**Background**

We supply ready-to-fly craft to a large maker of video goggles, who sells them under its own name and reopens our price every year. It wants a palm-sized ducted quadcopter, flown by first-person view, that films in HD indoors and among people. We make moulds, mould plastics and rubber, mill, turn, cut and bend sheet, print prototypes and assemble circuit boards. Motors, cells, castings, cables and fasteners come from regular suppliers.

**Goals**

- 30,000 craft a year, at no more than US$48 each ex works without video unit, camera and battery.
- Motor diagonal 66 mm; at most 95 mm long and wide, and 52 mm high.
- At most 42 g ready to fly.
- Thrust at least 3.5 times the weight.
- 158 s of mixed flying on one battery.
- Camera tilt set by hand, without tools, at least from 12 to 32 degrees.
- No visible rotor vibration in the picture.
- Battery and propellers changed without opening the craft.

**Constraints**

- Battery: the customer's one-cell pack, 3.8 V, 300 mAh, 61.4 x 11.3 x 6 mm, 8.3 g, with a BT2.0 socket at one end.
- Video unit, set by the customer: a board 29.2 mm square and 0.8 mm thick, with four 3.4 mm holes on a 25.5 mm square, drawing 5 W at 5 V; a camera of 12.4 x 16.5 x 13.4 mm and 3.1 g; an antenna 28 mm long and 4.6 mm thick.
- Control by a 2.4 GHz link.
- Knocks: 15 N down on the roof when it lands on its back, and 15 N sideways on a rotor guard when it meets a wall, without breaking.
- The battery stays in place in a knock of 40 times its weight.
- Use at 5 to 35 °C, in dry heated halls and damp garages.

---

**What 42 g and 66 mm leave to choose**

At 42 g the craft weighs 0.41 N, so 3.5 times the weight asks 0.36 N of each rotor. The pack and its plug, the video board, camera, antenna and four small motors with screws come to about 25 g. That leaves 17 g for everything else.

A 66 mm diagonal puts the motors 23.3 mm from each centre line. The video board, turned 45 degrees, reaches 14.6 mm toward each motor.

| Choice | Option | Result |
|---|---|---|
| Propeller | 31 mm | thrust goes with the fourth power of diameter: 0.36 N becomes 0.22 N; lift also costs 13% more power |
| | **35 mm** | blade tips pass 0.9 mm outside the video board's edge, seen from above |
| | 40 mm | blade tips reach 1.6 mm in beneath the video board's edge, which blocks their air |
| | 46 mm | 97 mm across the ducts, and neighbouring ducts overlap |
| Frame | carbon plate with four guards | arms 4 x (33 x 6 x 1.5 mm) x 1.55 mg/mm³ = 1.8 g, bare guard rings 1.6 g, then posts and screws; five pieces before those |
| | **one moulding** | about 3.2 g, one piece |
| Antenna | upright, foot at 25 mm | top at 53 mm: too high |
| | **leaning back, 46 degrees above level** | top at 46 mm |
| Canopy | thermoformed shell | cheap tool, but feet, antenna clip and damper seats become extra pieces |
| | **injection moulding** | all in one piece |
| Camera mount | screwed pivot | passes vibration on, needs a tool |
| | **four rubber dampers** | pivot, friction and isolation together |

The price aim settles the frame and canopy. At 30,000 a year a mould should cost less than repeated cutting and assembly.

**Four rotors and their motors**

Each propeller is pressed straight on the 1 mm shaft of a bought 0802 outrunner, 19,500 rpm/V. Opposite rotors turn the same way and neighbours against each other, so there are two hands of propeller.

| For each motor | Needed | Available |
|---|---|---|
| Full throttle, 50,000 rpm, 0.36 N | 1.6 mN m | 0.49 mN m/A x 3.5 A = 1.7 mN m, in bursts |
| Hover, 25,000 rpm | 0.4 mN m | 0.49 x 2.4 A = 1.2 mN m, lasting |

The propeller figures are estimates. The motors' lasting thrust is 0.36 x 1.2 / 1.6 = 0.27 N each, three times the weight in all, though together they would then pass the battery plug's lasting 9 A. Two brass bushes guide the shaft. A washer and clip under the motor base take the upward pull.

Four motors at 3.3 A, about 1.5 A for the video unit and 0.3 A for the flight computer and receiver make 15 A, the whole of the BT2.0 plug's burst rating. If all four sped up at once at 3.5 A, the total would be 15.8 A. The flight computer therefore reads the battery current and holds the throttle back, to keep the plug within 9 A lasting and 15 A in bursts.

**A duct that is also the frame**

Each duct is 36.5 mm inside, which leaves 0.75 mm at the blade tips. Its wall is 0.95 mm at the foot, and 1.25 mm where it faces the centre and joins the plates. The flight board's edge is only about 0.4 mm from it.

Three arms run from each motor pad and fork into six struts, about 1.1 mm wide at the duct. Most end in an upright leg. Beside the battery they rise on a ramp, because the nearer upright leg would stand 0.8 mm inside the pack's side.

PP is light and bends before it cracks. The frame opens in two mould halves, so its posts and walls are drafted 0.6 degrees or more, and the upright legs lean 3 to 4 degrees, so that the halves close on a slope.

**Holding a smooth battery without a latch**

The pack slides lengthwise under the boards into a bay 11.6 mm wide. Two pads above it stand 0.35 mm into its height, so the frame springs and presses with an estimated 13 N in all. With friction of 0.3 on both faces it holds 2 x 13 x 0.3 = 7.8 N when new. A 40-fold knock on 8.3 g is 3.3 N. Ramps of 30 degrees lead the pack in. The rear pad bears on 3.2 x 0.77 mm at most, less where the pack's edge is rounded, so its 6.5 N press the soft pouch with 2.6 MPa or more. The pads must be broadened unless the pack's maker allows that.

The plug turns back on itself, so its wires leave forward. They are 29 mm long where 25.5 would be taut. The 3.5 mm to spare is what the plug needs to come off, with nothing over for tolerance. If the wires come out short, the pack is slid forward off the plug.

Without a fuse, a short could set the pack alight. A 10 A chip fuse in a shrink sleeve lies on top of the plug, soldered between its plus pole and the wire. There it guards the wires too and leaves their slack free.

**Two boards on four posts**

The flight board uses the video board's 25.5 mm hole pattern, so four posts carry both on silicone dampers. Dampers 3.2 and 6.3 mm tall share 9.2 mm of post, so the screws squeeze each pair by 0.3 mm.

The flight board has eight layers, with computer, receiver and 5 V supply above and four motor drives below. It relies on the rotors' draught for cooling, and full throttle in still air would overheat it. The flight computer therefore also holds the throttle back by a heat sensor at the drives. Neither limit goes below a hover.

**A roof that takes a landing**

The 15 N acts 4 mm ahead of the side feet. The rear screw therefore pulls 15 x 4 / 18 = 3.3 N, and each side leg carries (15 + 3.3) / 2 = 9.2 N. The wall is 0.8 mm in general, up to 1.1 mm under the roof and up to 2.4 mm in the side legs. PP also lets both radio links through.

**Camera tilt on rubber**

The camera snaps into a cradle on four dampers. The lower pair is the pivot. The upper pair slides in slots 6.7 mm away. Each damper's grooves are 0.1 mm a face narrower than the walls they grip, and this friction holds the setting. A 40-fold knock gives 1.2 N on the camera, 0.8 mm off the pivot: 1 mN m to hold.

A hover shakes the craft at 25,000 / 60 = 417 Hz. The mount is estimated to ring near 210 Hz, which needs soft silicone of 30 Shore A.

**Materials and processes**

| Piece | Material | Process | What it asks of the shape |
|---|---|---|---|
| Frame | PP | injection moulding | two halves, no slides |
| Canopy | PP | injection moulding | slides for window and flanks |
| Camera cradle | PA6 | injection moulding | opens along the lens axis, two slides for the eyes |
| Propellers, two hands | PA6 | injection moulding | round blade noses, 0.35 mm tails, cored hub |
| Camera damper | silicone, 30 Shore A | compression moulding | hollow, so that it stretches through its holes |
| Board dampers, two kinds | silicone | compression moulding | a cone at one end |
| Flight board | FR4 | etched, reflowed on both sides | edges set back for the ducts |

Bought: motors, screws, plugs and sockets, fuse, video unit, camera, antenna and battery.

**Wires kept out of the blades**

Motor wires run inward below the blades and are soldered into holes in the flight board. The pins of small plugs would carry 1.2 A in cruise and 2.7 A in bursts, against a lasting rating of 1 A. A motor change therefore takes a soldering iron, which reaches the joints from below. The six-wire video lead is cut to 15 mm between crimps, so no spare loop can reach a rotor. The receiver's quarter-wave aerial, 31 mm long, goes round the video board and stands in a socket under the roof. The camera's bundle has slack for the tilt.

**Assembly and service**

1. Screw the motors to the frame from below.
2. Button the dampers into both boards, join the boards by their lead and slide them down the posts. Turn the frame over and solder the motor wires to the flight board from below.
3. Fit the front screw, which the camera will cover.
4. Snap the camera into its cradle, fit the dampers, and draw their domes out through the canopy's cheeks.
5. Connect the camera, set the canopy on the posts, tuck in the aerial through the open flank and drive three screws.
6. Push in the antenna, which leans over the rear screw.
7. Check the motors, then press on the propellers with each shaft's tail backed through its pad.
8. Slide in the battery and plug it in.

Propellers and battery change with the canopy on. To lift the canopy, the antenna comes out first.

**Check against the brief**

| Target | Verdict |
|---|---|
| 66 mm diagonal | met: each motor stands 33 mm from the middle |
| 95 mm long and wide, 52 mm high | met as drawn: 85.9 and 46 mm; thicker ducts must fit into the (95 - 85.9) / 2 = 4.5 mm left on each side |
| 42 g | met as drawn: 36.5 g; thicker ducts must stay within the other 5.5 g |
| Thrust 3.5 times weight | to be tested: 4 x 0.36 / 0.358 N = 4.0 in bursts |
| 158 s of flying | missed by 4 s on the estimate: 0.3 Ah at an expected 7 A lasts 154 s; to be tested. The propeller must be refined until the average, with the stiffer ducts on board, falls to 0.3 x 3600 / 158 = 6.8 A, or lower if the pack yields less than its full 0.3 Ah; failing that, will the buyer take a shorter flight? |
| Tilt 12 to 32 degrees by hand | met: slots free from 11 to 34 degrees; holding in a knock to be tested |
| No visible vibration | to be tested |
| Battery and propellers changed unopened | met for access; the force to pull a propeller off is to be tested |
| Customer's pack, video board, camera and antenna | met for fit as drawn: bay 11.6 mm wide for 11.3, posts on the 25.5 mm square, camera sleeve 12.6 x 16.7 mm for 12.4 x 16.5, antenna clip 4.44 mm for a grip on 4.6; the pack's tolerances and the pressure that it allows have to be asked of the buyer, and the 5 W at 5 V is to be tested |
| 2.4 GHz link | to be tested |
| 15 N on the roof | to be tested |
| 15 N on a guard | missed: the wall is expected to flex into the blades, which can break them; whether the guard itself breaks is to be tested |
| Battery stays in | to be tested with the thinnest pack and a frame whose spring has relaxed: 7.8 N when new against 3.3 N |
| 5 to 35 °C, dry to damp | to be tested, above all the propellers' grip |
| US$48 at 30,000 a year | not costed: pieces, bought parts, moulds and labour have to be priced before release; served by the one-piece frame and canopy, and the camera mount without screws |

These weak spots remain:

- Thin ducts save mass but can touch the blades in a knock. Shards could hit people: the outer walls and legs must thicken outward until 15 N bends them less than the 0.75 mm gap. The size has to be worked out, and the mass it adds lowers the thrust ratio and shortens the flight further.
- There is no main switch or battery protection board. The pilot disarms by radio or pulls the plug. A pack left plugged in drains below its safe voltage, so the buyer has to be asked for a pack with a cut-off, or the craft needs one. Bursts of 15 A are 1.5 times the fuse's rating, 9 A lasting is above the usual three quarters of it, and a fuse that blows in flight drops the craft, so the rating has to be tested against them.

The model below doesn't have the stiffer ducts yet, and its propeller is still the unrefined one. The ducts, the pads' pressure on the pack, the battery cut-off, the fuse's test and the costing hold up its release; the flying time waits for trials or the buyer's answer.

design.py (build123d, millimetres) builds the pieces and their assembly, and ends with product, the parts list, where each made piece names the folder of its shop programs. Its other words: bodies: what moves as one, the first standing still; joins: how the copies of a body hold; joints: a tree, each at 0 in the pose drawn; holds_by: the pair that keeps a setting, or hand, or load; stops: copies that meet at the end of a range; cables: drawn only; order: each copy with the way it comes from, and how far; show: about six seconds of the product at work; yearly: how many are made in a year; spec: the ratings, loads, sizes and flows of such a product; drives: what moves each axis; tools: tool points with their payload; balances: it walks, flies, swims or balances; tolerances: datums, sizes and fits that matter, by piece. Part 1 of 2:

FILE: design.py
"""The nose points to +y; the battery bay stands on z = 0."""
import functools
import math
from bisect import bisect
from itertools import accumulate

from build123d import *


UP = (Align.CENTER, Align.CENTER, Align.MIN)
DOWN = (Align.CENTER, Align.CENTER, Align.MAX)
DRAFT, SHUT_OFF, LEAD_IN = 0.6, 4, 30  # degrees; SHUT_OFF is the lean where the halves of a mould close on each other

# Layout
WHEELBASE = 66
MOTOR_XY = WHEELBASE / 2 / math.sqrt(2)
HOLE_SQUARE = 25.5  # whoop board pattern, turned 45 degrees
POST_R = HOLE_SQUARE / math.sqrt(2)
POSTS = [(0, POST_R), (-POST_R, 0), (0, -POST_R), (POST_R, 0)]  # front, left, rear, right

# Frame: ducts and struts
DUCT_Z, DUCT_TOP = 9, 13
DUCT_BORE_R, DUCT_MOUTH_R, DUCT_LIP_R, DUCT_WALL = 18.25, 18.85, 19.6, 0.95
DUCT_WAIST_Z = 11.2
DUCT_MID_WALL = [(DUCT_MOUTH_R + 0.3, DUCT_TOP - 0.3), (DUCT_BORE_R + 0.4, DUCT_WAIST_Z)]
DOUBLER_ARC, DOUBLER_R = 62, 19.45  # where a duct faces the centre its wall is thicker and has no lip
PAD_Z, PAD_TOP, PAD_HOLE, SCREW_HOLE = 1.5, 2.8, 2.8, 1.6
ARM_ANGLE, ARM_W = 4.5, 4.4
FORK_X, FORK_ANGLE, STRUT_ROOT, STRUT_TIP = 4.15, 28.5, 1.45, 1.15
ARM_BLEND, NECK_BLEND, FORK_BLEND = 3, 4, 1.1
STRUT_T, ELBOW_R, RAMP_R = 1.2, 3.8, 14
# Frame: plates, posts and bridges
PLATE_T, PLATE_IN, PLATE_OUT, PLATE_PAD_D = 1, 15.5, 18, 6.6
PLATE_TOP = DUCT_Z + PLATE_T
POST_D, POST_ROOT_D, POST_TIP_D, POST_TIP_L = 2.4, 2.6, 2.1, 0.5
PILOT_D, POST_PILOT_DEPTH = 1, 5.6  # for 1.4 thread-forming screws
BRIDGE_W, BRIDGE_T, SIDE_BRIDGE_X, REAR_BRIDGE_Y, EYELET_D, EYELET_HOLE, BRIDGE_BLEND = 1.1, 1.2, 23.9, -26.4, 2.6, 1, 0.8
TAB_BACK, TAB_SHOULDER, TAB_TIP, TAB_HALF, TAB_HOLE_Y, TAB_HOLE = 22.2, 25.5, 28.1, 3.2, 23.9, 1.5
TAB_RIB_W, TAB_RIB_H = 1.1, 0.8  # a rib under the tab's pointed edge
# Frame: battery bay
BAY_W, BAY_H, BAY_WALL, BAY_FLOOR = 11.6, 6, 1.1, 0.9
BAY_HALF, BAY_WINDOW, BAY_REACH, BAY_HEEL_Z = 5, (8, 4.4), 15.6, 7.4
BAY_TOP_EDGE = [(11, PLATE_TOP), (4, 6)]  # y, z
BAY_STOPS = [(0, 1, 6), (3.7, -1, 3.2)]  # x, end, length: pads under the plates that press on the pack; the rear one leaves room for the lead
BAY_PINCH = 0.35  # the pads are drawn this far into the pack: the plates spring up by it with 6 to 7 N each, and the pack slides at about 8 N
BAY_RAMP = 0.5  # the rise of the ramps at both ends of the floor and of each pad

# Motor: 0802 outrunner, three M1.4 on a 6.6 circle; z = 0 is its mounting face
MOTOR_PCD, MOTOR_THREAD, MOTOR_PITCH = 6.6, 1.4, 0.3
BELL_D, SHAFT_D, SEAT_Z = 10.5, 1, 7
BASE_T, LUG_D, LUG_H, TUBE_D, TUBE_TOP = 1, 2.4, 2.2, 3, 5.4
BUSH_D, BUSH_L, BUSH_PLAY = 2, 1.4, 0.04
STATOR_D, STACK, STACK_Z, TEETH, TOOTH_W, YOKE_D, SHOE_T = 8, 2, 3, 9, 0.7, 4.2, 0.35
COIL_R, COIL_BUILD = (2.3, 3.5), 0.4
RING_Z, RING_TOP, RING_T = 2.5, 5.9, 0.35
POLES, AIR_GAP, MAGNET_GAP, MAGNET_H = 12, 0.15, 0.35, 2.4
CAP_T, VENTS = 0.5, 6
VENT_SHAPES = [[(3.3, 4), (4.5, 10), (4.5, 24), (3.3, 20)], [(3.4, 30), (4.5, 40), (3.4, 52)]]  # radius and angle of the corners
SHAFT_TAIL, WASHER_T, CLIP_T, CLIP_D, GROOVE_D, END_PLAY = 0.8, 0.15, 0.2, 2, 0.7, 0.05
CLIP_Z = -END_PLAY - WASHER_T - CLIP_T
LEAD_TAB_R, LEAD_PITCH, LEAD_D = 6.6, 0.95, 0.6

# Propeller
PROP_D, BLADES, HUB_D, HUB_H = 35, 3, 6.5, 3.4
# the top of the bore is under size all round, and is pressed on once the nylon has taken up its moisture; below it a close guide takes knocks on the blades
PROP_PRESS, PROP_BORE_LIMIT, PROP_GRIP_L, PROP_GUIDE_PLAY, PROP_LEAD_IN = 0.07, 0.03, 1.4, 0.02, 0.3
HUB_CORE = (3, 4.9, 2.4)  # inner and outer diameter and depth of the coring
BLADE_ANGLE, BLADE_Z = 75, 1.7
# a cambered aerofoil with a round nose, thickest at a third of its chord: 1.6 mN m and 0.36 N at 50,000 rpm, 0.4 mN m in a hover at 25,000
BLADE_TAIL = 0.35
# radius, trailing edge, leading edge, rise, camber, thickness
BLADE_ROWS = [(1.8, -1.2, 2.3, 1.8, 0.1, 1.1), (4, -1.6, 3.4, 2.3, 0.2, 1.1), (6, -1.85, 4.05, 2.5, 0.3, 1.05), (8, -2.05, 4.5, 2.5, 0.35, 1), (10, -2.4, 4.55, 2.4, 0.35, 1),
              (12, -2.75, 4.2, 2.2, 0.35, 0.95), (14, -3.1, 3.55, 1.9, 0.3, 0.9), (16, -3.5, 2.45, 1.5, 0.25, 0.9), (18, -3.85, 0.8, 1.1, 0.2, 0.85)]

# Board stack
BOARD_T, BOARD_HOLE, EAR_R, VIDEO_EAR_R = 0.8, 3.4, 2.7, 2.35
DAMPER_D, DAMPER_BORE, DAMPER_SQUEEZE = 4.2, 2.3, 0.3  # the screws squeeze each pair of dampers down to its post's top
DAMPER_NOSE, NOSE_L, DAMPER_MOUTH, MOUTH_L = 3.3, 0.8, 2.8, 0.4  # a cone starts each damper into its board, and a flared bore finds the post
FLIGHT_FLANGES, VIDEO_FLANGES = (1.6, 0.8), (3.3, 1.9)  # below and above the board
FLIGHT_Z = PLATE_TOP + FLIGHT_FLANGES[0]
VIDEO_DAMPER_Z = FLIGHT_Z + BOARD_T + FLIGHT_FLANGES[1]
VIDEO_Z = VIDEO_DAMPER_Z + VIDEO_FLANGES[0]
POST_TOP = VIDEO_Z + BOARD_T + VIDEO_FLANGES[1]
FLIGHT_HALF, FLIGHT_FLAT = 13.1, 7.8  # the edges stand back for the ducts
VIDEO_HALF = 14.6

# Canopy: a dome lofted through ribs that fan out from a cross axis
WALL, CANOPY_TOP = 0.8, 45
FOOT_D, FOOT_T = 5.4, 1.3
FOOT_TOP = POST_TOP + FOOT_T
FAN_Y, FAN_Z, FAN_HALF, CHEEK_LEAN = 4, 11, 12.7, 3
RIB_STEP = 10  # degrees from the nose to the first rib, and from rib to rib
# reach, fullness along the reach, fullness across
RIBS = [(17.7, 2, 2.9), (18.3, 2.3, 2.8), (19.4, 2.7, 2.7), (21.4, 3.3, 2.6), (24, 4.1, 2.5), (27.2, 5.6, 2.4), (32.9, 8, 2.3), (33.5, 12, 2.3), (32.8, 14.5, 2.3),
        (32.1, 12.5, 2.3), (29.9, 7.5, 2.2), (27.2, 3.8, 2.1), (25.3, 2.3, 2.2), (23.9, 1.4, 2.3), (23.4, 0.9, 2.4), (23.5, 0.6, 2.5), (24.4, 0.4, 2.6)]
# swellings that blend into the skin: height, width and the right half of the line that they follow
BROW = (0.9, 1.9, [(0, 13.9, 42.9), (3, 14, 42.7), (5.3, 14.2, 41.7), (6.2, 13.2, 39.6), (5.5, 12, 37.5)])
CREASE = (-0.35, 1.7, [(7.7, 20, 25), (7.6, 17.6, 28.5), (8.3, 15.4, 33), (9.8, 14.8, 37)])
CHEEK = (0.4, 2.2, [(9, 12, 36), (10.2, 9.5, 39), (10, 5.5, 40.3), (8.8, 2.5, 39)])
WINDOW_W, WINDOW_Y, WINDOW_Z, WINDOW_RADII = 10.5, 11.5, (23.6, 41.3), (4.6, 2.7)
FLARE_AT, FLARE_R, FLARE_TIP, FLARE = (0, 18.7), 14.3, 2.5, 12.3  # the flanks flare out toward the feet
LEG_EXTRA, REAR_LEG_AT, REAR_LEG_R, REAR_LEG_EXTRA = 1.6, (-14, 26), 22, 0.6  # the legs' wall thickens inward toward the feet, up to this
ROOF_AT, ROOF_R, ROOF_EXTRA = (2, 41), 10, 0.3  # the roof and the necks over the open sides thicken inward, for landings on the back
ARCH, ARCH_RADII = [(-15.8, 17.85), (-13, 17.9), (-4.1, 27.5), (5.6, 20.3), (9, POST_TOP)], (5, 6.2, 12)  # corners along the diagonal, z
FLANK, FLANK_RADII = [(2.2, FOOT_TOP), (7.4, 22.5), (0.3, 41.6), (-6.4, 33.8), (-14.2, POST_TOP)], (5, 3.6, 25)  # corners y, z
TOE_L, TOE_D, HEEL_Y = 4.6, 2.2, -14.5  # each side foot runs on under its leg, along the diagonal; the rear legs are solid behind the heel
INNER_SLOT, OUTER_SLOT = (3.1, 4.75, 2.45, 9.5), [(7.5, 8.3), (9.05, 7.5), (8.7, 0.5), (7.1, 0)]  # x, y, width, length; corners
SLOT_R, RIM_R = (0.95, 0.6), 0.25
REAR_WINDOW, REAR_WINDOW_R = [(0, -5.25), (5.6, -5.7), (2.2, -14.8), (2.2, -19)], 1.4  # x, y of the right half's corners

# Camera tilt
PIVOT_Y, PIVOT_Z, TILT, TILT_RANGE = 9.6, 29.5, 20, (10, 35)
UPPER_R, UPPER_ANGLE = 6.7, 80  # the upper dampers, from the pivot and the optical axis
SLOT_SHORT = 1  # degrees: the tilt slot's ends press on the dampers' waists at the ends of the range
SEAT_X, SEAT_T, PAD_RIM = (11.3, 9.85), 0.7, 1.3  # floors of the lower and the upper recess, the wall behind them, and its rim inside
RECESS_D, RECESS_TIP = (4.6, 4), (5.5, 38.5, 1.8)  # y, z, diameter
DOME_D, DOME_H = 3.7, 1.2
BALL_D, BALL_L, BALL_WAIST, BALL_BORE = 3.7, 1.6, 2.6, 1.3  # the hollow ball between cheek and cradle
BARB_D, BARB_NOSE, BARB_L = 3.5, 2.2, 1.1
BALL_SQUEEZE = 0.1  # each groove of a damper is this much narrower, at each face, than the wall that it grips
# Camera, in the cradle's frame: the pivot is the origin, y the optical axis
LENS_Y, LENS_Z, LENS_D, GLASS_D, GLASS_T = 8, 0.8, 8.4, 6, 1.5
CAMERA_W, CAMERA_H, CAMERA_L, CAMERA_BODY, CAMERA_R = 12.4, 16.5, 13.4, 3.5, 1
BARREL_W, EAR_W, EAR_H, EAR_Y = 8.6, 7.4, 13, (5.4, 7.3)
CAMERA_BACK = LENS_Y - CAMERA_L
SHOULDER_Y = CAMERA_BACK + CAMERA_BODY
CRADLE_WALL, CRADLE_PLAY, SLEEVE_L, THROAT_X = 0.8, 0.1, 2.6, 4.5
EYE_D, EYE_ARM_T = 4.4, 1  # the eyes for the dampers, and the arms that carry them
BALL_START = BARB_L + CRADLE_WALL - BALL_SQUEEZE  # from a damper's tip to the eye's outer face
HOOK_W, HOOK_BARB, HOOK_L = 3, 0.45, 1
GRIP_R, GRIP_PITCH, CAMERA_PRESS = 0.25, 10, 0.09  # ribs in the sleeve take up the camera's play

# Antenna
ANTENNA_Y, ANTENNA_Z, ANTENNA_LEAN = -2.2, 25, 46
ANTENNA_L, SLEEVE_D, SLEEVE_END, WHIP_D, WHIP_START, TIP_D = 28, 4.6, 16.4, 2.9, 18.8, 2.4
# a clip under the roof holds the sleeve's foot: its back and front, its jaws' thickness, how far they reach past the sleeve's middle and stand in behind it, and how much it grips
JAW_Y, JAW_T, JAW_REACH, JAW_LIP, JAW_GRIP = (-4.9, -1.9), 0.9, 1.8, 0.2, 0.16
AERIAL_TIP, AERIAL_BOSS_D, AERIAL_HOLE, AERIAL_DEPTH, AERIAL_GRIP_L = (6.8, -2, 37.8), 2.6, 1, 3, 1.8  # a socket under the roof keeps the receiver's aerial upright

# Screws
SCREW_D, TAPPING_PITCH = 1.4, 0.45
MOTOR_SCREW_L, STACK_SCREW_L = 3, 5
HEAD_D, HEAD_H, COLLAR_D, COLLAR_T = 2.5, 0.7, 4, 0.3

# Battery and BT2.0 plug
PACK_Y = (-29.9, 31.5)  # 300 mAh pack
PACK_W, PACK_H = 11.3, 6
PACK_NOSE, POLE_D, POLE_PITCH, POLE_KEY = (4.6, 3.5, 2.4), 1, 2, 0.7  # BT2.0
SHROUD, PLUG_BLOCK = (5.8, 5.8, 3.6), (7.4, 4.1, 7.6)
FUSE = (6.4, 3, 3)  # a chip fuse in its shrink sleeve, on top of the plug's block
PACK_MID, PLUG_Y = BAY_FLOOR + PACK_H / 2, PACK_Y[0] - SHROUD[1]
POWER_D, POWER_PITCH, POWER_Z = 1.5, 2.1, 6.6
# minus and plus arch under the rear bridge and bow to the left: 29 long where 25.5 would be taut, so the plug comes off with the pack in its bay; the plus wire's short end, from the plug's front up to the fuse, is left out
POWER_WAYS = [[(-1, -31.5, 8.5), (-0.9, -27.5, 10.7), (-1.8, -23.5, 10.1), (-3.9, -19.5, 7.9), (-4.7, -16, 8), (-3.8, -13.4, 9.1)],
              [(0.9, -31.5, 8.2), (0.8, -27.5, 9.7), (0.4, -23.5, 8.7), (-2.2, -19.5, 7.8), (-2.9, -16, 8), (-1.4, -13, 9.4)]]

# Sockets and pads, in the boards' own frame (x to the front right, y to the front left)
MOTOR_PADS = [(-5.75, 11.25, 0), (11.25, -5.75, -90), (5.75, -11.25, 180), (-11.25, 5.75, 90)]  # x, y, turn of each row of three holes, in the order of MOTORS
MOTOR_PAD_PITCH, MOTOR_PAD_HOLE, MOTOR_WIRE_RISE = 1.25, 0.5, 4.4  # the wires' bare ends are soldered into the holes from below; the last stretch of each wire stands upright
VIDEO_SOCKET, VIDEO_PLUG, VIDEO_PIN_PITCH = (8, 2.9, 4.25), (7, 1.8, 3.9), 1  # JST SH, six poles
PLUG_PROUD, PLUG_RIM, PLUG_GRIP, PLUG_WAY = 1, 0.4, 0.04, 5
FLIGHT_SOCKET_AT, VIDEO_SOCKET_AT = (-6, 5.9), (-13.8, 5.25)  # middle of the mouth; the lower one stands back a plug's length from the motor wires' joints
POWER_PADS, POWER_HOLE = [(-9.5, -7.5), (-7.5, -9.5)], 1.4  # minus, plus
AERIAL_PAD = (12, -1.5)
ANTENNA_PLUG_AT, ANTENNA_PLUG = (0, -12.9), (3, 1.3, 1.2, 3)  # U.FL: diameter, height, width and length of its tail
CAMERA_PLUG_AT, CAMERA_PLUG = (0.5, 12.4), (11, 4, 2.1)
USB_AT, USB_SHELL = (-10.9, -4.6), (7.4, 8.9, 3.2)  # USB-C, let into the video board's edge
SHIELDS = [((6.7, -8.3), (6.6, 10.6, 1.6)), ((5.1, 0), (12.5, 22, 1.9))]  # above and below the video board
VIDEO_CHIPS = [(0, 1, 7, 7), (8.5, 3.5, 4.5, 4.5), (-3, -9, 2.5, 2.5)]  # x, y, length, width
CHIP_FIELDS = [(-7, 9, 3, 6), (-6, 2.8, 2, 6), (-3.8, -5, 4, 3), (-6, -12.3, 3, 2)]  # x, y, columns and rows of small parts
GOLD_SPOTS = [(-10, 10.8), (-9.6, -13.9)]

# Each motor: name, side, end, sense of rotation (1 is anticlockwise from above)
MOTORS = [("front left", -1, 1, -1), ("front right", 1, 1, 1), ("rear right", 1, -1, -1), ("rear left", -1, -1, 1)]


def polar(radius, angle):
    return radius * math.cos(math.radians(angle)), radius * math.sin(math.radians(angle))


def ramp_run(rise):
    """The length of a lead-in."""
    return rise / math.tan(math.radians(LEAD_IN))


def lobe(*circles):
    """The outline of a band stretched round circles (x, y, diameter), listed anticlockwise."""
    corners = []
    for (x0, y0, d0), (x1, y1, d1) in zip(circles, circles[1:] + circles[:1]):
        out = math.degrees(math.atan2(y1 - y0, x1 - x0) - math.acos((d0 - d1) / 2 / math.dist((x0, y0), (x1, y1))))
        corners += [Vector(x, y) + Vector(polar(d / 2, out)) for x, y, d in ((x0, y0, d0), (x1, y1, d1))]
    with BuildSketch() as outline:
        Polygon(*corners, align=None)
        for x, y, d in circles:
            with Locations((x, y)):
                Circle(d / 2)
    return outline.sketch


def hanging(plan, top, depth):
    """A plan drawn on z = 0, hung from the height top, and narrowing downward by the draft."""
    prisms = [Solid.extrude(face, (0, 0, depth)) for face in plan.faces()]
    return Part([prism.draft(prism.faces().filter_by(Plane.XY, reverse=True), Plane.XY, DRAFT) for prism in prisms]).mirror(Plane.XY.offset(top / 2))


def both_sides(shape):
    """A solid and its mirror image across the centre plane."""
    return [shape, shape.mirror(Plane.YZ)]


def four_ducts(shape):
    """A solid drawn about the front left motor's axis, at all four motors."""
    front = both_sides(shape.moved(Location((-MOTOR_XY, MOTOR_XY, 0))))
    return front + [half.mirror(Plane.XZ) for half in front]


# ---------------------------------------------------------------- frame

def strut_plan():
    """Three arms, each forking into two struts."""
    along, across = Vector(polar(1, FORK_ANGLE)), Vector(polar(1, FORK_ANGLE + 90))
    root, tip = Vector(FORK_X, 0), Vector(FORK_X, 0) + along * (DUCT_LIP_R - FORK_X + 1)
    neck = root + across * STRUT_ROOT / 2
    neck += along * (ARM_W / 2 - neck.Y) / along.Y
    half = [tip - across * STRUT_TIP / 2, tip + across * STRUT_TIP / 2, neck]
    crotch = Vector(FORK_X + STRUT_ROOT / 2 / along.Y, 0)
    armpit = Vector(polar(ARM_W / 2 / math.sin(math.radians(60)), 60))
    arm = [Vector(p.X, -p.Y) for p in half[::-1]] + [crotch] + half + [armpit]
    with BuildSketch() as plan:
        Polygon(*[p.rotate(Axis.Z, ARM_ANGLE + turn) for turn in (0, 120, 240) for p in arm], align=None)
        for corner, blend in ((armpit, ARM_BLEND), (neck, NECK_BLEND), (crotch, FORK_BLEND)):
            fillet([v for v in plan.vertices() if abs(Vector(v).length - corner.length) < 1e-4], blend)
    return plan.sketch


def bowl_lines(ramp):
    """Underside and top of the struts in section. The arm beside the battery rises on a ramp; the others have an upright leg."""
    if ramp:
        under = [(0, PAD_Z), (RAMP_R, PAD_Z), (DUCT_BORE_R + DUCT_WALL, DUCT_Z)]
        return under, [(0, PAD_TOP), (RAMP_R - STRUT_T / 2, PAD_TOP), (DUCT_BORE_R + 0.2, DUCT_Z + STRUT_T)]
    lean = (DUCT_Z - PAD_TOP) * math.tan(math.radians(SHUT_OFF))
    under = [(0, PAD_Z), (DUCT_BORE_R + STRUT_T - lean, PAD_Z), (DUCT_BORE_R + STRUT_T, DUCT_Z)]
    return under, [(0, PAD_TOP), (DUCT_BORE_R - lean, PAD_TOP), (DUCT_BORE_R, DUCT_Z)]


def bowl_sector(section, ramp):
    """A section turned through the ramp's third of the duct, or through the rest."""
    return Solid.revolve(section.face().rotate(Axis.Z, ARM_ANGLE + (-60 if ramp else 60)), 120 if ramp else 240, Axis.Z)


def bowl(ramp):
    """The shell that the struts lie in; the upright legs run on as ribs to the duct's lip."""
    under, over = bowl_lines(ramp)
    rib_top = [] if ramp else [(DUCT_LIP_R - 0.05, DUCT_TOP - 0.3), *DUCT_MID_WALL]
    with BuildSketch(Plane.XZ) as section:
        with BuildLine():
            FilletPolyline(*under, radius=ELBOW_R)
            FilletPolyline(*over, radius=ELBOW_R - STRUT_T)
            Polyline(under[-1], *rib_top, over[-1])
            Line(under[0], over[0])
        make_face()
    return bowl_sector(section.sketch, ramp)


@functools.cache
def duct():
    with BuildPart() as struts:
        add(hanging(strut_plan(), DUCT_TOP, DUCT_TOP))
        add(bowl(True).fuse(bowl(False)), mode=Mode.INTERSECT)
    with BuildPart() as ring:
        with BuildSketch(Plane.XZ):
            with BuildLine():
                bore = Line((DUCT_BORE_R, DUCT_Z), (DUCT_BORE_R + 0.04, DUCT_WAIST_Z))
                TangentArc(bore @ 1, (DUCT_MOUTH_R, DUCT_TOP), tangent=bore % 1)
                skin = Line((DUCT_BORE_R + DUCT_WALL, DUCT_Z), (DUCT_BORE_R + DUCT_WALL + 0.04, DUCT_WAIST_Z - 0.3))
                lip = TangentArc(skin @ 1, (DUCT_LIP_R, DUCT_TOP - 0.3), tangent=skin % 1)
                Polyline(lip @ 1, (DUCT_LIP_R, DUCT_TOP), (DUCT_MOUTH_R, DUCT_TOP))
                Line(bore @ 0, skin @ 0)
            make_face()
        revolve(axis=Axis.Z)
        with BuildSketch(Plane.XZ.rotated((0, 0, -45 - DOUBLER_ARC / 2))):
            Polygon((DUCT_BORE_R + 0.5, DUCT_Z), (DOUBLER_R + 0.05, DUCT_Z), (DOUBLER_R, DUCT_TOP), (DUCT_MOUTH_R + 0.3, DUCT_TOP), align=None)
        revolve(axis=Axis.Z, revolution_arc=DOUBLER_ARC)
        with BuildSketch(Plane.XZ.rotated((0, 0, -45 - DOUBLER_ARC / 2))):
            Polygon((DOUBLER_R + 0.05, DUCT_Z), (DUCT_LIP_R + 1, DUCT_Z), (DUCT_LIP_R + 1, DUCT_TOP), (DOUBLER_R, DUCT_TOP), align=None)
        revolve(axis=Axis.Z, revolution_arc=DOUBLER_ARC, mode=Mode.SUBTRACT)
        add(struts.part)
        with BuildSketch():
            Circle(PAD_HOLE / 2)
            with PolarLocations(MOTOR_PCD / 2, 3, ARM_ANGLE):
                Circle(SCREW_HOLE / 2)
        extrude(amount=PAD_TOP + 1, mode=Mode.SUBTRACT)
    return ring.part


def duct_discs(radius):
    with BuildSketch() as discs:
        with GridLocations(2 * MOTOR_XY, 2 * MOTOR_XY, 2, 2):
            Circle(radius)
    return discs.sketch


def bay_profile():
    """The bay's side wall, front half: its lower edge, then its top edge."""
    return [(BAY_HALF, 0), (BAY_REACH, BAY_HEEL_Z)], [(BAY_REACH, PLATE_TOP), *BAY_TOP_EDGE]


def bay_slab(width):
    """A block between the bay's walls, wider toward the top by the draft."""
    spread = PLATE_TOP * math.tan(math.radians(DRAFT))
    with BuildPart() as slab:
        with BuildSketch(Plane.XZ):
            Polygon((-width / 2, 0), (width / 2, 0), (width / 2 + spread, PLATE_TOP + 1), (-width / 2 - spread, PLATE_TOP + 1), align=None)
        extrude(amount=BAY_REACH + 1, both=True)
    return slab.part


def ramped(half, root, land):
    """The section of the bay's floor or of a pad, from its root to the land that the pack slides on."""
    side = [(half, root), (half, land + math.copysign(BAY_RAMP, root - land)), (half - ramp_run(BAY_RAMP), land)]
    return Face(Wire.make_polygon(side + [(-y, z) for y, z in side[::-1]]))


@functools.cache
def make_frame():
    lower, upper = bay_profile()
    with BuildPart() as bay:
        with BuildSketch(Plane.YZ):
            Polygon(*lower, *upper, *[(-y, z) for y, z in (lower + upper)[::-1]], align=None)
        extrude(amount=BAY_W, both=True)
        add(bay_slab(BAY_W + 2 * BAY_WALL), mode=Mode.INTERSECT)
        add(bay_slab(BAY_W), mode=Mode.SUBTRACT)
        with BuildSketch(Plane.YZ):
            add(ramped(BAY_HALF, 0, BAY_FLOOR))
        extrude(amount=(BAY_W + BAY_WALL) / 2, both=True)
        with BuildSketch():
            RectangleRounded(*BAY_WINDOW, 1)
        extrude(amount=BAY_FLOOR, mode=Mode.SUBTRACT)
    with BuildPart() as stops:
        for x, end, length in BAY_STOPS:
            with BuildSketch(Plane.YZ.offset(x)), Locations((end * (PLATE_IN + PLATE_OUT) / 2, 0)):
                add(ramped((PLATE_OUT - PLATE_IN) / 2, DUCT_Z, BAY_FLOOR + BAY_H - BAY_PINCH))
            extrude(amount=length / 2, both=True)
    with BuildPart() as frame:
        add(four_ducts(duct()))
        # plates that tie the ducts together and carry the posts
        with BuildSketch(Plane.XY.offset(DUCT_Z)):
            with PolarLocations((PLATE_IN + PLATE_OUT) / 2, 4):
                Rectangle(PLATE_OUT - PLATE_IN, 14)
            add(duct_discs(DUCT_BORE_R + 0.6), mode=Mode.SUBTRACT)
            with PolarLocations(POST_R, 4):
                Circle(PLATE_PAD_D / 2)
        extrude(amount=PLATE_T)
        add(bay.part)
        with Locations((0, 0, POST_TOP - POST_TIP_L)), PolarLocations(POST_R, 4):
            Cone(POST_ROOT_D / 2, POST_D / 2, POST_TOP - POST_TIP_L - PLATE_TOP, align=DOWN)
            Cone(POST_D / 2, POST_TIP_D / 2, POST_TIP_L, align=UP)
        with Locations((0, 0, POST_TOP)), PolarLocations(POST_R, 4):
            Cone(PILOT_D / 2 - 0.04, PILOT_D / 2 + 0.02, POST_PILOT_DEPTH, align=DOWN, mode=Mode.SUBTRACT)
        add(stops.part)
        # eyelet bridges and the pointed nose tab, blended into the ducts
        eyelets = [Location((SIDE_BRIDGE_X, 0), 90), Location((-SIDE_BRIDGE_X, 0), 90), Location((0, REAR_BRIDGE_Y))]
        nose = [(6, TAB_SHOULDER), (TAB_HALF, TAB_SHOULDER), (0, TAB_TIP), (-TAB_HALF, TAB_SHOULDER), (-6, TAB_SHOULDER)]
        with BuildSketch(Plane.XY.offset(DUCT_TOP)) as ties:
            with Locations(*eyelets):
                Rectangle(11, BRIDGE_W)
                Circle(EYELET_D / 2)
            Polygon((6, TAB_BACK), *nose, (-6, TAB_BACK), align=None)
            add(duct_discs(DUCT_BORE_R + DUCT_WALL))
            fillet([v for v in ties.vertices() if min(abs(v.X), abs(v.Y)) < 6 and abs(abs(v.Y) - MOTOR_XY) > 1e-4], BRIDGE_BLEND)
            with Locations(*eyelets):
                Circle(EYELET_HOLE / 2, mode=Mode.SUBTRACT)
            with Locations((0, TAB_HOLE_Y)):
                Circle(TAB_HOLE / 2, mode=Mode.SUBTRACT)
            add(duct_discs(DUCT_MOUTH_R + 0.1), mode=Mode.SUBTRACT)
        extrude(amount=-BRIDGE_T)
        with BuildSketch(Plane.XY.offset(DUCT_TOP - BRIDGE_T)):
            Polygon(*[(x, y + 1) for x, y in nose], *[(x, y - TAB_RIB_W) for x, y in nose[::-1]], align=None)
            add(ties.sketch_local, mode=Mode.INTERSECT)
        extrude(amount=-TAB_RIB_H)
    return frame.part


# ---------------------------------------------------------------- propellers

def blade_line(row, share, lift=0.0):
    """A point of a blade section: share runs from the trailing to the leading edge, lift from the underside (-1) to the back (1)."""
    y, trail, lead, rise, camber, thickness = row
    belly, aft = 4 * share * (1 - share), 1 - share
    depth = math.sqrt(aft) * (BLADE_TAIL + share * (1.5 * math.sqrt(3) * thickness - 1.5 * BLADE_TAIL))
    return Vector(trail + (lead - trail) * share, y, BLADE_Z + rise * (share - 0.5) + camber * (belly - 0.5) + lift * depth / 2)


def blade_section(row):
    """From the tail along the underside, round the nose, and back over the top."""
    steps = range(-6, 7)
    skin = [blade_line(row, 1 - (k / 6) ** 2, math.copysign(1, k)) for k in steps]
    return Wire([Edge.make_spline(skin, parameters=list(steps)), Edge.make_line(skin[-1], skin[0])])


@functools.cache
def make_propeller_cw():
    """Turns clockwise, seen from above; the first blade points to +y."""
    with BuildPart() as propeller:
        with PolarLocations(0, BLADES):
            add(Solid.make_loft([blade_section(row) for row in BLADE_ROWS]))
        Cylinder(PROP_D / 2, 4 * HUB_H, mode=Mode.INTERSECT)
        with BuildSketch(Plane.XZ) as hub:
            Polygon((0, 0), (HUB_D / 2, 0), (HUB_D / 2 - 0.04, HUB_H), (0, HUB_H), align=None)
            fillet(hub.vertices().group_by(Axis.Y)[-1].sort_by(Axis.X)[-1], 0.4)
        revolve(axis=Axis.Z)
        inner, outer, depth = HUB_CORE
        grip, guide, step = (SHAFT_D - PROP_PRESS) / 2, (SHAFT_D + PROP_GUIDE_PLAY) / 2, HUB_H - PROP_GRIP_L
        with BuildSketch(Plane.XZ):
            Polygon((inner / 2, 0), (outer / 2, 0), (outer / 2 - 0.05, depth), (inner / 2 + 0.05, depth), align=None)
            Polygon((0, 0), (guide + PROP_LEAD_IN, 0), (guide, PROP_LEAD_IN), (guide, step - 0.2), (grip, step), (grip, HUB_H), (0, HUB_H), align=None)
        revolve(axis=Axis.Z, mode=Mode.SUBTRACT)
    return propeller.part


@functools.cache
def make_propeller_ccw():
    with BuildPart() as propeller:
        add(make_propeller_cw())
        mirror(about=Plane.YZ, mode=Mode.REPLACE)
    return propeller.part


# ---------------------------------------------------------------- canopy

def flare(y, z):
    return FLARE * max(1 - math.hypot(math.dist((y, z), FLARE_AT), FLARE_TIP) / FLARE_R, 0) ** 2


def thickening(y, z):
    """What the wall gains inward, at the legs and under the roof."""
    gains = ((ROOF_AT, ROOF_R, ROOF_EXTRA), (REAR_LEG_AT, REAR_LEG_R, REAR_LEG_EXTRA))
    return LEG_EXTRA * math.tanh(flare(y, z)) + sum(extra * math.exp(-(1.5 * math.dist((y, z), at) / reach) ** 4) for at, reach, extra in gains)


def rib_sizes(angle):
    """Reach and fullness at any angle, on the smooth curve that the ribs control."""
    rows = [Vector(row) for row in RIBS]
    rows = [rows[0] * 2 - rows[1], *rows, rows[-1] * 2 - rows[-2]]
    k = min(int(angle / RIB_STEP), len(RIBS) - 1)
    (a, b, c, d), t = rows[k - 1:k + 3], angle / RIB_STEP - k
    return (a + b * 4 + c + (c - a) * 3 * t + (a - b * 2 + c) * 3 * t ** 2 + ((b - c) * 3 + d - a) * t ** 3) / 6


def rib_points(angle):
    """Points over one rib, from the right flank over the crown to the left; they stand closest at the crown."""
    reach, along, across = rib_sizes(angle)
    fine = []
    for share in (1 - 0.85 * (k / 200) ** 3 for k in range(201)):
        y, z = polar(reach * share, angle)
        half = FAN_HALF - z * math.tan(math.radians(CHEEK_LEAN)) + flare(FAN_Y + y, FAN_Z + z)
        fine.append((half * (1 - share ** along) ** (1 / across), FAN_Y + y, FAN_Z + z))
    run = [0, *accumulate(map(math.dist, fine, fine[1:]))]
    spots = [(bisect(run[:-1], s := run[-1] * (k / 20 + (k / 20) ** 3) / 2) - 1, s) for k in range(21)]
    points = [Vector(fine[i]) + (Vector(fine[i + 1]) - Vector(fine[i])) * ((s - run[i]) / (run[i + 1] - run[i])) for i, s in spots]
    return points[::-1] + [Vector(-p.X, p.Y, p.Z) for p in points[1:]]


@functools.cache
def skin():
    """For each rib its points, each with the way to move it, within the rib's plane, one millimetre out of the skin. Brow and cheeks are raised on it, and the creases are sunk into it."""
    swellings = [(height, width, Edge.make_spline([Vector(p) for p in line])) for height, width, line in (BROW, CREASE, CHEEK)]
    rows = []
    for angle in [k * RIB_STEP / 4 for k in (*range(4, 12, 2), *range(12, 36), *range(36, 4 * len(RIBS) + 1, 2))]:
        points, later, square = rib_points(angle), rib_points(angle + 0.1), Vector(0, *polar(1, angle + 90))
        rows.append([])
        for k, point in enumerate(points):
            normal = (later[k] - point).cross(points[max(k - 1, 0)] - points[min(k + 1, len(points) - 1)]).normalized()
            in_plane = normal - square * normal.dot(square)
            out = in_plane / in_plane.length ** 2
            relief = sum(height * math.exp(-(line.distance_to((abs(point.X), point.Y, point.Z)) / width) ** 2) for height, width, line in swellings)
            rows[-1].append((point + out * relief, out))
    return rows


def rib(points):
    return Wire([Edge.make_spline(points, parameters=list(range(len(points)))), Edge.make_line(points[-1], points[0])])


@functools.cache
def dome(depth=0.0):
    """The canopy's outer body, or the body that lies depth under its skin."""
    return Solid.make_loft([rib([point - out * (depth and depth + thickening(point.Y, point.Z)) for point, out in row]) for row in skin()])


def upper_damper(tilt):
    """y, z of the upper dampers at a tilt of the camera."""
    y, z = polar(UPPER_R, UPPER_ANGLE + tilt)
    return PIVOT_Y + y, PIVOT_Z + z


def antenna_plane(along=0.0):
    """z runs up the antenna, y toward its upper side."""
    way = Vector(0, *polar(1, 180 - ANTENNA_LEAN))
    return Plane(Vector(0, ANTENNA_Y, ANTENNA_Z) + way * along, x_dir=(1, 0, 0), z_dir=way)


@functools.cache
def canopy_vents():
    """Four slots in the roof and the opening for the antenna."""
    with BuildSketch() as slots:
        Polygon(*OUTER_SLOT[::-1], align=None)
        fillet(slots.vertices(), SLOT_R[1])
        with Locations(INNER_SLOT[:2]):
            RectangleRounded(*INNER_SLOT[2:], SLOT_R[0])
        mirror(about=Plane.YZ)
    with BuildSketch() as opening:
        with BuildLine():
            sides = Polyline(*REAR_WINDOW[1:], *[(-x, y) for x, y in REAR_WINDOW[:0:-1]])
            ThreePointArc(sides @ 0, REAR_WINDOW[0], sides @ 1)
        make_face()
        fillet([v for v in opening.vertices() if v.Y > REAR_WINDOW[-1][1] + 1], REAR_WINDOW_R)
    with BuildPart() as vents:
        with BuildSketch(Plane.XY.offset(CANOPY_TOP)):
            add(slots.sketch)
        extrude(amount=PIVOT_Z - CANOPY_TOP)
        add(hanging(opening.sketch, CANOPY_TOP, CANOPY_TOP - FOOT_TOP))
    return vents.part


@functools.cache
def canopy_window():
    with BuildPart() as window:
        with BuildSketch(Plane.XZ.offset(-WINDOW_Y)) as outline:
            with Locations((0, sum(WINDOW_Z) / 2)):
                Rectangle(WINDOW_W, WINDOW_Z[1] - WINDOW_Z[0])
            fillet(outline.vertices().group_by(Axis.Y)[0], WINDOW_RADII[0])
            fillet(outline.vertices().group_by(Axis.Y)[-1], WINDOW_RADII[1])
        extrude(amount=-40)
    return window.part


@functools.cache
def canopy_hull():
    """The dome with its vents; the rims of the roof slots are rounded."""
    with BuildPart() as hull:
        add(dome())
        add(canopy_vents(), mode=Mode.SUBTRACT)
        rims = [wire for wire in hull.faces().sort_by(SortBy.AREA)[-1].inner_wires() if wire.bounding_box().max.Y > 0]
        fillet([edge for wire in rims for edge in wire.edges()], RIM_R)
    return hull.part


def side_foot_plan():
    """Its outer edge runs along the diagonal."""
    toe = Vector(POST_R, 0) + Vector(polar((FOOT_D - TOE_D) / 2, 45)) + Vector(polar(TOE_L, 135))
    return lobe((POST_R, 0, FOOT_D), (toe.X, toe.Y, TOE_D))


@functools.cache
def canopy_room():
    """The inside, less the flat pads behind the dampers, which run up into the roof, and the solid heel over the rear foot."""
    with BuildPart() as pads:
        for seat, recess, places in zip(SEAT_X, RECESS_D, ([(PIVOT_Y, PIVOT_Z)], [upper_damper(tilt) for tilt in TILT_RANGE[::-1]])):
            (back, _), (front, z), across = places[0], places[-1], recess + 2 * PAD_RIM
            with BuildSketch(Plane.YZ.offset(FAN_HALF + 1)):
                add(lobe(*[(*at, across) for at in places], ((back + front) / 2, CANOPY_TOP, across + front - back + 0.4)))
            pad = extrude(amount=-FAN_HALF, mode=Mode.PRIVATE)
            add(pad.split(Plane((seat - SEAT_T, front, z), z_dir=(1, 0, math.tan(math.radians(DRAFT))))))
    with BuildPart() as room:
        add(dome(WALL))
        add(both_sides(pads.part), mode=Mode.SUBTRACT)
        split(bisect_by=Plane((0, HEEL_Y, FOOT_TOP), z_dir=(0, *polar(1, -SHUT_OFF))))
    return room.part


@functools.cache
def canopy_arch():
    """What is cut from the right half's lower edge, between the chin and the foot."""
    with BuildPart() as arch:
        with BuildSketch(Plane(Vector(polar(8, 45)), x_dir=(1, -1, 0), z_dir=(-1, -1, 0))):
            with BuildLine():
                FilletPolyline(*ARCH, radius=ARCH_RADII)
                Polyline(ARCH[-1], (ARCH[-1][0] + 5, 5), (ARCH[0][0], 5), ARCH[0])
            make_face()
        extrude(amount=-40)
        split(bisect_by=Plane.YZ)
    return arch.part


def canopy_ground():
    """All that lies below the feet, behind the chin."""
    return Solid.make_box(60, 40, POST_TOP - 5, Plane((-30, PIVOT_Y - 40, 5)))


@functools.cache
def canopy_flanks():
    """The open sides."""
    with BuildPart() as flanks:
        with BuildSketch(Plane.YZ):
            with BuildLine():
                FilletPolyline(*FLANK, radius=FLANK_RADII)
                Polyline(FLANK[-1], (FLANK[0][0] + FOOT_T * math.tan(math.radians(SHUT_OFF)), POST_TOP), FLANK[0])
            make_face()
        extrude(amount=40, both=True)
    return flanks.part


@functools.cache
def cheek_cuts():
    """Right cheek: the pivot's hole, the tilt slot and their recesses."""
    ends = [upper_damper(tilt) for tilt in TILT_RANGE]
    with BuildPart() as cuts:
        with BuildSketch(Plane.YZ.offset(SEAT_X[0])):
            with Locations((PIVOT_Y, PIVOT_Z)):
                Circle(RECESS_D[0] / 2)
        extrude(amount=30)
        with BuildSketch(Plane.YZ.offset(SEAT_X[1])):
            add(lobe((*ends[0], RECESS_D[1]), RECESS_TIP, (*ends[1], RECESS_D[1])))
        extrude(amount=30)
        with BuildSketch(Plane.YZ.offset(SEAT_X[1] - SEAT_T - 1)):
            with Locations((PIVOT_Y, PIVOT_Z)):
                Circle(BALL_WAIST / 2)
            with BuildLine(mode=Mode.PRIVATE):
                travel = CenterArc((PIVOT_Y, PIVOT_Z), UPPER_R, UPPER_ANGLE + TILT_RANGE[0] + SLOT_SHORT, TILT_RANGE[1] - TILT_RANGE[0] - 2 * SLOT_SHORT)
            SlotArc(travel, BALL_WAIST)
        extrude(amount=5)
    return cuts.part


@functools.cache
def canopy_feet():
    """A round foot at the rear, and two that run on under the side legs."""
    with BuildPart() as feet:
        with BuildSketch(Plane.XY.offset(POST_TOP)):
            add(side_foot_plan())
            mirror(about=Plane.YZ)
            with Locations(POSTS[2]):
                Circle(FOOT_D / 2)
        extrude(amount=FOOT_T)
        add(both_sides(canopy_arch()), mode=Mode.SUBTRACT)
    return feet.part


def foot_holes():
    return [Solid.make_cylinder(SCREW_HOLE / 2, FOOT_T, Plane((x, y, POST_TOP))) for x, y in POSTS[1:]]


def under_roof(plan, bottom):
    """A web or boss that hangs from the middle of the roof's wall down to a height."""
    return hanging(plan, CANOPY_TOP, CANOPY_TOP - bottom) & dome(WALL / 4)


@functools.cache
def antenna_clip():
    """Two jaws hang from the roof, tied by a wall and a rib that bear on the sleeve's back."""
    back, front = JAW_Y
    seat, taper = antenna_plane(), (CANOPY_TOP - ANTENNA_Z) * math.tan(math.radians(DRAFT))
    pitch = SLEEVE_D - JAW_GRIP - 2 * JAW_LIP + JAW_T
    with BuildSketch() as jaws, Locations((0, (back + front) / 2)), GridLocations(pitch, 1, 2, 1):
        RectangleRounded(JAW_T + 2 * taper, front - back + 2 * taper, JAW_T / 2)
    with BuildSketch() as ties, Locations((0, back + JAW_T / 3)):
        Rectangle(pitch, WALL + taper, align=(Align.CENTER, Align.MIN))
        Rectangle(WALL + taper, front - back - JAW_T / 3, align=(Align.CENTER, Align.MIN))
    with BuildPart() as clip:
        add(under_roof(ties.sketch, FOOT_TOP))
        split(bisect_by=Plane(seat.origin, z_dir=seat.y_dir))
        add(under_roof(jaws.sketch, FOOT_TOP))
        split(bisect_by=Plane(seat.from_local_coords((0, -JAW_REACH, 0)), z_dir=seat.y_dir))
        split(bisect_by=antenna_plane(-WALL))
        with Locations(antenna_plane(-WALL)):
            Cylinder((SLEEVE_D - JAW_GRIP) / 2, SLEEVE_END, align=UP, mode=Mode.SUBTRACT)
    return clip.part


@functools.cache
def aerial_socket():
    x, y, z = AERIAL_TIP
    with BuildSketch() as plan, Locations((x, y)):
        Circle(AERIAL_BOSS_D / 2)
    with BuildPart() as boss:
        add(under_roof(plan.sketch, z - AERIAL_GRIP_L))
        with Locations((x, y, z - AERIAL_GRIP_L)):
            Cone(AERIAL_HOLE / 2 + 0.1, AERIAL_HOLE / 2, AERIAL_DEPTH, align=UP, mode=Mode.SUBTRACT)
    return boss.part


@functools.cache
def make_canopy():
    with BuildPart() as canopy:
        add(canopy_hull())
        for cut in (canopy_room(), canopy_ground(), *both_sides(canopy_arch()), canopy_flanks(), canopy_window()):
            add(cut, mode=Mode.SUBTRACT)
        add([canopy_feet(), antenna_clip(), aerial_socket()])
        add([*both_sides(cheek_cuts()), *foot_holes()], mode=Mode.SUBTRACT)
    return canopy.part


# ---------------------------------------------------------------- camera and its mount

def cradle_eyes():
    """y, z and the x of the outer face of the lower and the upper eye."""
    return [(*at, seat - SEAT_T - BALL_L) for at, seat in zip(((0, 0), polar(UPPER_R, UPPER_ANGLE)), SEAT_X)]


def eye_inside(y, z, x):
    """The drafted inner face of an eye; it looks outward."""
    return Plane((x - CRADLE_WALL, y, z), z_dir=(*polar(1, -DRAFT), 0))


def arm_face(y):
    """An eye's arm stands back from the damper's barb."""
    return min(y - EYE_D / 2, SHOULDER_Y + CRADLE_WALL)


def cradle_eye(y, z, x):
    back = arm_face(y) - EYE_ARM_T
    with BuildPart() as eye:
        with BuildSketch(Plane.YZ.offset(x)), Locations((y, z)):
            Circle(EYE_D / 2)
            Rectangle(y - back, EYE_D, align=(Align.MAX, Align.CENTER))
            Circle(BALL_WAIST / 2, mode=Mode.SUBTRACT)
        extrude(amount=-2 * CRADLE_WALL)
        split(bisect_by=eye_inside(y, z, x))
        with Locations((x, back, z)):
            Box(x - CAMERA_W / 2, EYE_ARM_T, EYE_D, align=(Align.MAX, Align.MIN, Align.CENTER))
    return eye.part


@functools.cache
def make_cradle():
    """A sleeve round the camera's body with two hooks, and four eyes for the dampers."""
    wide, high = CAMERA_W + 2 * CRADLE_PLAY, CAMERA_H + 2 * CRADLE_PLAY
    face = Plane((0, SHOULDER_Y, LENS_Z), x_dir=(1, 0, 0), z_dir=(0, -1, 0))
    with BuildPart() as cradle:
        with BuildSketch(face.offset(-CRADLE_WALL)):
            RectangleRounded(wide + 2 * CRADLE_WALL, high + 2 * CRADLE_WALL, CAMERA_R + CRADLE_WALL)
        extrude(amount=CRADLE_WALL + SLEEVE_L, taper=DRAFT)
        add([cradle_eye(*at) for at in cradle_eyes()])
        with BuildSketch(face):
            RectangleRounded(wide, high, CAMERA_R)
        extrude(amount=SLEEVE_L, mode=Mode.SUBTRACT)
        chamfer([e for e in cradle.faces().sort_by(Axis.Y)[0].inner_wires()[0].edges()], 0.2)
        with Locations(face.offset(SLEEVE_L - 0.6)), GridLocations(CAMERA_W - CAMERA_PRESS + 2 * GRIP_R, GRIP_PITCH, 2, 2):
            Cylinder(GRIP_R, SLEEVE_L - 0.6, align=DOWN)
            Cone(GRIP_R, GRIP_R / 5, 0.4, align=UP)
        split(bisect_by=Plane.YZ)
        mirror(about=Plane.YZ)
        with BuildSketch(face):
            Rectangle(2 * THROAT_X, high)
        extrude(amount=-LENS_Y, taper=-DRAFT, mode=Mode.SUBTRACT)
        # the hooks close behind the camera
        catch, root = CAMERA_BACK - CRADLE_PLAY, SHOULDER_Y - SLEEVE_L + 0.3
        hook = [(root, 0), (catch, 0), (catch, -HOOK_BARB), (catch - 0.2, -HOOK_BARB), (catch - HOOK_L, 0.2), (catch - HOOK_L, CRADLE_WALL - 0.05), (root, CRADLE_WALL - 0.05)]
        for way in (1, -1):
            with BuildSketch(Plane.YZ):
                Polygon(*[(y, LENS_Z + way * (high / 2 + z)) for y, z in hook[::-way]], align=None)
            extrude(amount=HOOK_W / 2, both=True)
    return cradle.part


def optical_plane(y):
    return Plane((0, y, LENS_Z), x_dir=(1, 0, 0), z_dir=(0, 1, 0))


@functools.cache
def make_camera():
    with BuildPart() as camera:
        with BuildSketch(optical_plane(CAMERA_BACK)):
            RectangleRounded(CAMERA_W, CAMERA_H, CAMERA_R)
        extrude(amount=CAMERA_BODY)
        with BuildSketch(optical_plane(SHOULDER_Y)):
            RectangleRounded(BARREL_W, BARREL_W, 2.5)
        extrude(amount=EAR_Y[0] - SHOULDER_Y)
        with BuildSketch(optical_plane(EAR_Y[0])):
            RectangleRounded(EAR_W, EAR_H, 1.2)
            with Locations((0, EAR_H / 2 + 0.6)):
                Circle(1.3, mode=Mode.SUBTRACT)
        extrude(amount=EAR_Y[1] - EAR_Y[0])
        with Locations(optical_plane(LENS_Y)):
            Cylinder(LENS_D / 2, LENS_Y - EAR_Y[0], align=DOWN)
            Cone(GLASS_D / 2, LENS_D / 2 - 0.7, 0.4, align=DOWN, mode=Mode.SUBTRACT)
            Cylinder(GLASS_D / 2, GLASS_T, align=DOWN, mode=Mode.SUBTRACT)
    return camera.part


@functools.cache
def make_camera_lens():
    with BuildPart() as lens:
        with BuildSketch(Plane.XY.offset(LENS_Z)):
            with BuildLine():
                rim = Polyline((0, LENS_Y - 0.05), (0, LENS_Y - GLASS_T), (GLASS_D / 2, LENS_Y - GLASS_T), (GLASS_D / 2, LENS_Y - 0.4), (GLASS_D / 4, LENS_Y - 0.5))
                TangentArc(rim @ 0, rim @ 1, tangent=(1, 0))
            make_face()
        revolve(axis=Axis((0, 0, LENS_Z), (0, 1, 0)))
    return lens.part


def grommet(bore, waist, across, below, grip, above, nose, mouth):
    """A rubber spool on z = 0: a flange, a waist as long as grip, and a second flange.
    nose is the cone that leads it through its hole, mouth the flare of its bore: each a diameter, a length and an end (0 is the lower)."""
    high = below + grip + above

    def wall(d, corners, taper, length, end):
        """Diameters and heights from the lower end to the upper."""
        return [(d, 0), *corners, (d, high - length), (taper, high)] if end else [(taper, 0), (d, length), *corners, (d, high)]

    groove = [(across, below), (waist, below), (waist, below + grip), (across, below + grip)]
    with BuildPart() as spool:
        with BuildSketch(Plane.XZ) as half:
            Polygon(*[(d / 2, z) for d, z in wall(across, groove, *nose) + wall(bore, [], *mouth)[::-1]], align=None)
            fillet(half.vertices().group_by(Axis.X)[-1].sort_by(Axis.Y)[0 if nose[2] else -1], 0.3)
        revolve(axis=Axis.Z)
    return spool.part


@functools.cache
def make_camera_damper():
    """Soft silicone, 30 Shore A: a barb for the cradle's eye, a ball, and a dome for the cheek, with a groove for each wall. The barb's tip is on z = 0."""
    waist, bore = BALL_WAIST / 2 - 0.03, BALL_BORE / 2
    ball = (BALL_START - BALL_SQUEEZE, BALL_START + BALL_L + BALL_SQUEEZE)
    crown = BALL_START + BALL_L + SEAT_T - BALL_SQUEEZE
    with BuildPart() as damper:
        with BuildSketch(Plane.XZ):
            with BuildLine():
                stem = Polyline((bore, crown + DOME_H), (bore, 0), (BARB_NOSE / 2, 0), (BARB_D / 2, BARB_L - 0.3), (BARB_D / 2, BARB_L),
                                (waist, BARB_L), (waist, ball[0]), (BALL_D / 2 - 0.15, ball[0]))
                belly = ThreePointArc(stem @ 1, (BALL_D / 2 + 0.15, sum(ball) / 2), (BALL_D / 2 - 0.15, ball[1]))
                neck = Polyline(belly @ 1, (waist, ball[1]), (waist, crown), (DOME_D / 2, crown))
                TangentArc(neck @ 1, stem @ 0, tangent=(0, 1))
            make_face()
        revolve(axis=Axis.Z)
    return damper.part

@functools.cache
def make_flight_damper():
    return grommet(DAMPER_BORE, BOARD_HOLE, DAMPER_D + 0.2, FLIGHT_FLANGES[0], BOARD_T, FLIGHT_FLANGES[1], (DAMPER_NOSE, NOSE_L, 0), (DAMPER_MOUTH, MOUTH_L, 0))


@functools.cache
def make_video_damper():
    return grommet(DAMPER_BORE, BOARD_HOLE, DAMPER_D, VIDEO_FLANGES[0], BOARD_T, VIDEO_FLANGES[1] + DAMPER_SQUEEZE, (DAMPER_NOSE, NOSE_L, 1), (DAMPER_MOUTH, MOUTH_L, 0))


@functools.cache
def make_antenna():
    with BuildPart() as antenna:
        with BuildSketch(Plane.XZ) as half:
            Polygon((0, 0), (SLEEVE_D / 2, 0), (SLEEVE_D / 2, SLEEVE_END), (WHIP_D / 2, WHIP_START), (TIP_D / 2, ANTENNA_L), (TIP_D / 2 - 0.3, ANTENNA_L), (TIP_D / 2 - 0.3, ANTENNA_L - 1), (0, ANTENNA_L - 1), align=None)
            fillet([v for v in half.vertices() if SLEEVE_END - 1 < v.Y < WHIP_START + 1], 2.5)
            fillet(half.vertices().group_by(Axis.Y)[0].sort_by(Axis.X)[-1], 0.3)
        revolve(axis=Axis.Z)
    return antenna.part


# ---------------------------------------------------------------- motor, bought complete; its leads leave along +x

def sleeve(inner, outer, z, height):
    with BuildPart() as ring:
        with Locations((0, 0, z)):
            Cylinder(outer / 2, height, align=UP)
            Cylinder(inner / 2, height, align=UP, mode=Mode.SUBTRACT)
    return ring.part


MOTOR_LUGS = [polar(MOTOR_PCD / 2, angle) for angle in (60, 180, 300)]


@functools.cache
def make_motor_base():
    with BuildPart() as base:
        with BuildSketch():
            Circle(YOKE_D / 2)
            with PolarLocations(0, 3, 60):
                Rectangle(MOTOR_PCD / 2, LUG_D, align=(Align.MIN, Align.CENTER))
            Rectangle(LEAD_TAB_R, 3 * LEAD_PITCH, align=(Align.MIN, Align.CENTER))
        extrude(amount=BASE_T)
        with Locations(*MOTOR_LUGS):
            Cylinder(LUG_D / 2, LUG_H, align=UP)
            Cylinder(MOTOR_THREAD / 2, LUG_H, align=UP, mode=Mode.SUBTRACT)
        Cylinder(TUBE_D / 2, TUBE_TOP, align=UP)
        Cylinder(TUBE_D / 2 + 0.3, STACK_Z, align=UP)
        Cylinder(BUSH_D / 2 - 0.25, TUBE_TOP, align=UP, mode=Mode.SUBTRACT)
        with Locations((0, 0, 0), (0, 0, TUBE_TOP - BUSH_L)):
            Cylinder(BUSH_D / 2, BUSH_L, align=UP, mode=Mode.SUBTRACT)
    return base.part


@functools.cache
def make_motor_bush():
    return sleeve(SHAFT_D + BUSH_PLAY, BUSH_D, 0, BUSH_L)


@functools.cache
def make_motor_stator():
    with BuildPart() as stator:
        with BuildSketch(Plane.XY.offset(STACK_Z)):
            Circle(STATOR_D / 2)
            Circle(STATOR_D / 2 - SHOE_T, mode=Mode.SUBTRACT)
            with PolarLocations(STATOR_D / 2, TEETH, 180 / TEETH):
                Rectangle(1.2, 0.7, mode=Mode.SUBTRACT)
            with PolarLocations(0, TEETH):
                Rectangle(STATOR_D / 2 - SHOE_T / 2, TOOTH_W, align=(Align.MIN, Align.CENTER))
            Circle(YOKE_D / 2)
            Circle(TUBE_D / 2, mode=Mode.SUBTRACT)
        extrude(amount=STACK)
    return stator.part


@functools.cache
def make_motor_windings():
    """Nine coils and the ring of wire that links them."""
    with BuildPart() as windings:
        with BuildSketch(*[Plane((*polar(COIL_R[0], turn), STACK_Z + STACK / 2), x_dir=polar(1, turn + 90), z_dir=polar(1, turn)) for turn in range(0, 360, 360 // TEETH)]):
            RectangleRounded(TOOTH_W + 2 * COIL_BUILD, STACK + 2 * COIL_BUILD, COIL_BUILD)
            Rectangle(TOOTH_W, STACK, mode=Mode.SUBTRACT)
        extrude(amount=COIL_R[1] - COIL_R[0])
        add(sleeve(2 * COIL_R[0] - 0.3, 2 * COIL_R[0] + 0.3, STACK_Z + STACK + 0.1, 0.2))
    return windings.part


@functools.cache
def make_motor_ring():
    return sleeve(BELL_D - 2 * RING_T, BELL_D, RING_Z, RING_TOP - RING_Z)


@functools.cache
def make_motor_magnets():
    """Twelve arcs on their film of adhesive."""
    outer, z = BELL_D - 2 * RING_T, STACK_Z + (STACK - MAGNET_H) / 2
    with BuildPart() as magnets:
        add(sleeve(STATOR_D + 2 * AIR_GAP, outer, z, MAGNET_H))
        with Locations((0, 0, z)), PolarLocations(outer / 2 - 0.1, POLES):
            Box(1, MAGNET_GAP, MAGNET_H, align=(Align.MAX, Align.CENTER, Align.MIN), mode=Mode.SUBTRACT)
    return magnets.part


@functools.cache
def make_motor_cap():
    rim, spigot, deck = BELL_D / 2, BELL_D / 2 - RING_T, SEAT_Z - 0.3
    with BuildPart() as cap:
        with BuildSketch(Plane.XZ):
            Polygon((SHAFT_D / 2, TUBE_TOP + END_PLAY), (BUSH_D / 2, TUBE_TOP + END_PLAY), (TUBE_D / 2, deck - CAP_T), (spigot - 0.35, deck - CAP_T - 0.15), (spigot - 0.35, RING_TOP - 0.5), (spigot, RING_TOP - 0.5),
                    (spigot, RING_TOP), (rim, RING_TOP), (rim, deck - 0.4), (spigot, deck - 0.15), (TUBE_D / 2 + 0.3, deck), (TUBE_D / 2, SEAT_Z), (SHAFT_D / 2, SEAT_Z), align=None)
        revolve(axis=Axis.Z)
        with BuildSketch(Plane.XY.offset(SEAT_Z)) as vents:
            with PolarLocations(0, VENTS):
                for corners in VENT_SHAPES:
                    Polygon(*[polar(*corner) for corner in corners], align=None)
            fillet(vents.vertices(), 0.15)
        extrude(amount=-1.2, mode=Mode.SUBTRACT)
    return cap.part


@functools.cache
def make_motor_shaft():
    with BuildPart() as shaft:
        with Locations((0, 0, -SHAFT_TAIL)):
            Cylinder(SHAFT_D / 2, SHAFT_TAIL + SEAT_Z + HUB_H, align=UP)
        chamfer(shaft.edges().filter_by(GeomType.CIRCLE), 0.1)
        add(sleeve(GROOVE_D, CLIP_D, CLIP_Z, CLIP_T), mode=Mode.SUBTRACT)
    return shaft.part


@functools.cache
def make_motor_washer():
    return sleeve(SHAFT_D, CLIP_D, CLIP_Z + CLIP_T, WASHER_T)


@functools.cache
def make_motor_clip():
    with BuildPart() as clip:
        add(sleeve(GROOVE_D, CLIP_D, CLIP_Z, CLIP_T))
        Box(CLIP_D, GROOVE_D * 0.85, 2, align=(Align.MIN, Align.CENTER, Align.CENTER), mode=Mode.SUBTRACT)
    return clip.part


# ---------------------------------------------------------------- boards, sockets and plugs

def board_holes():
    return [(x * HOLE_SQUARE / 2, y * HOLE_SQUARE / 2) for x, y in ((1, 1), (-1, 1), (-1, -1), (1, -1))]
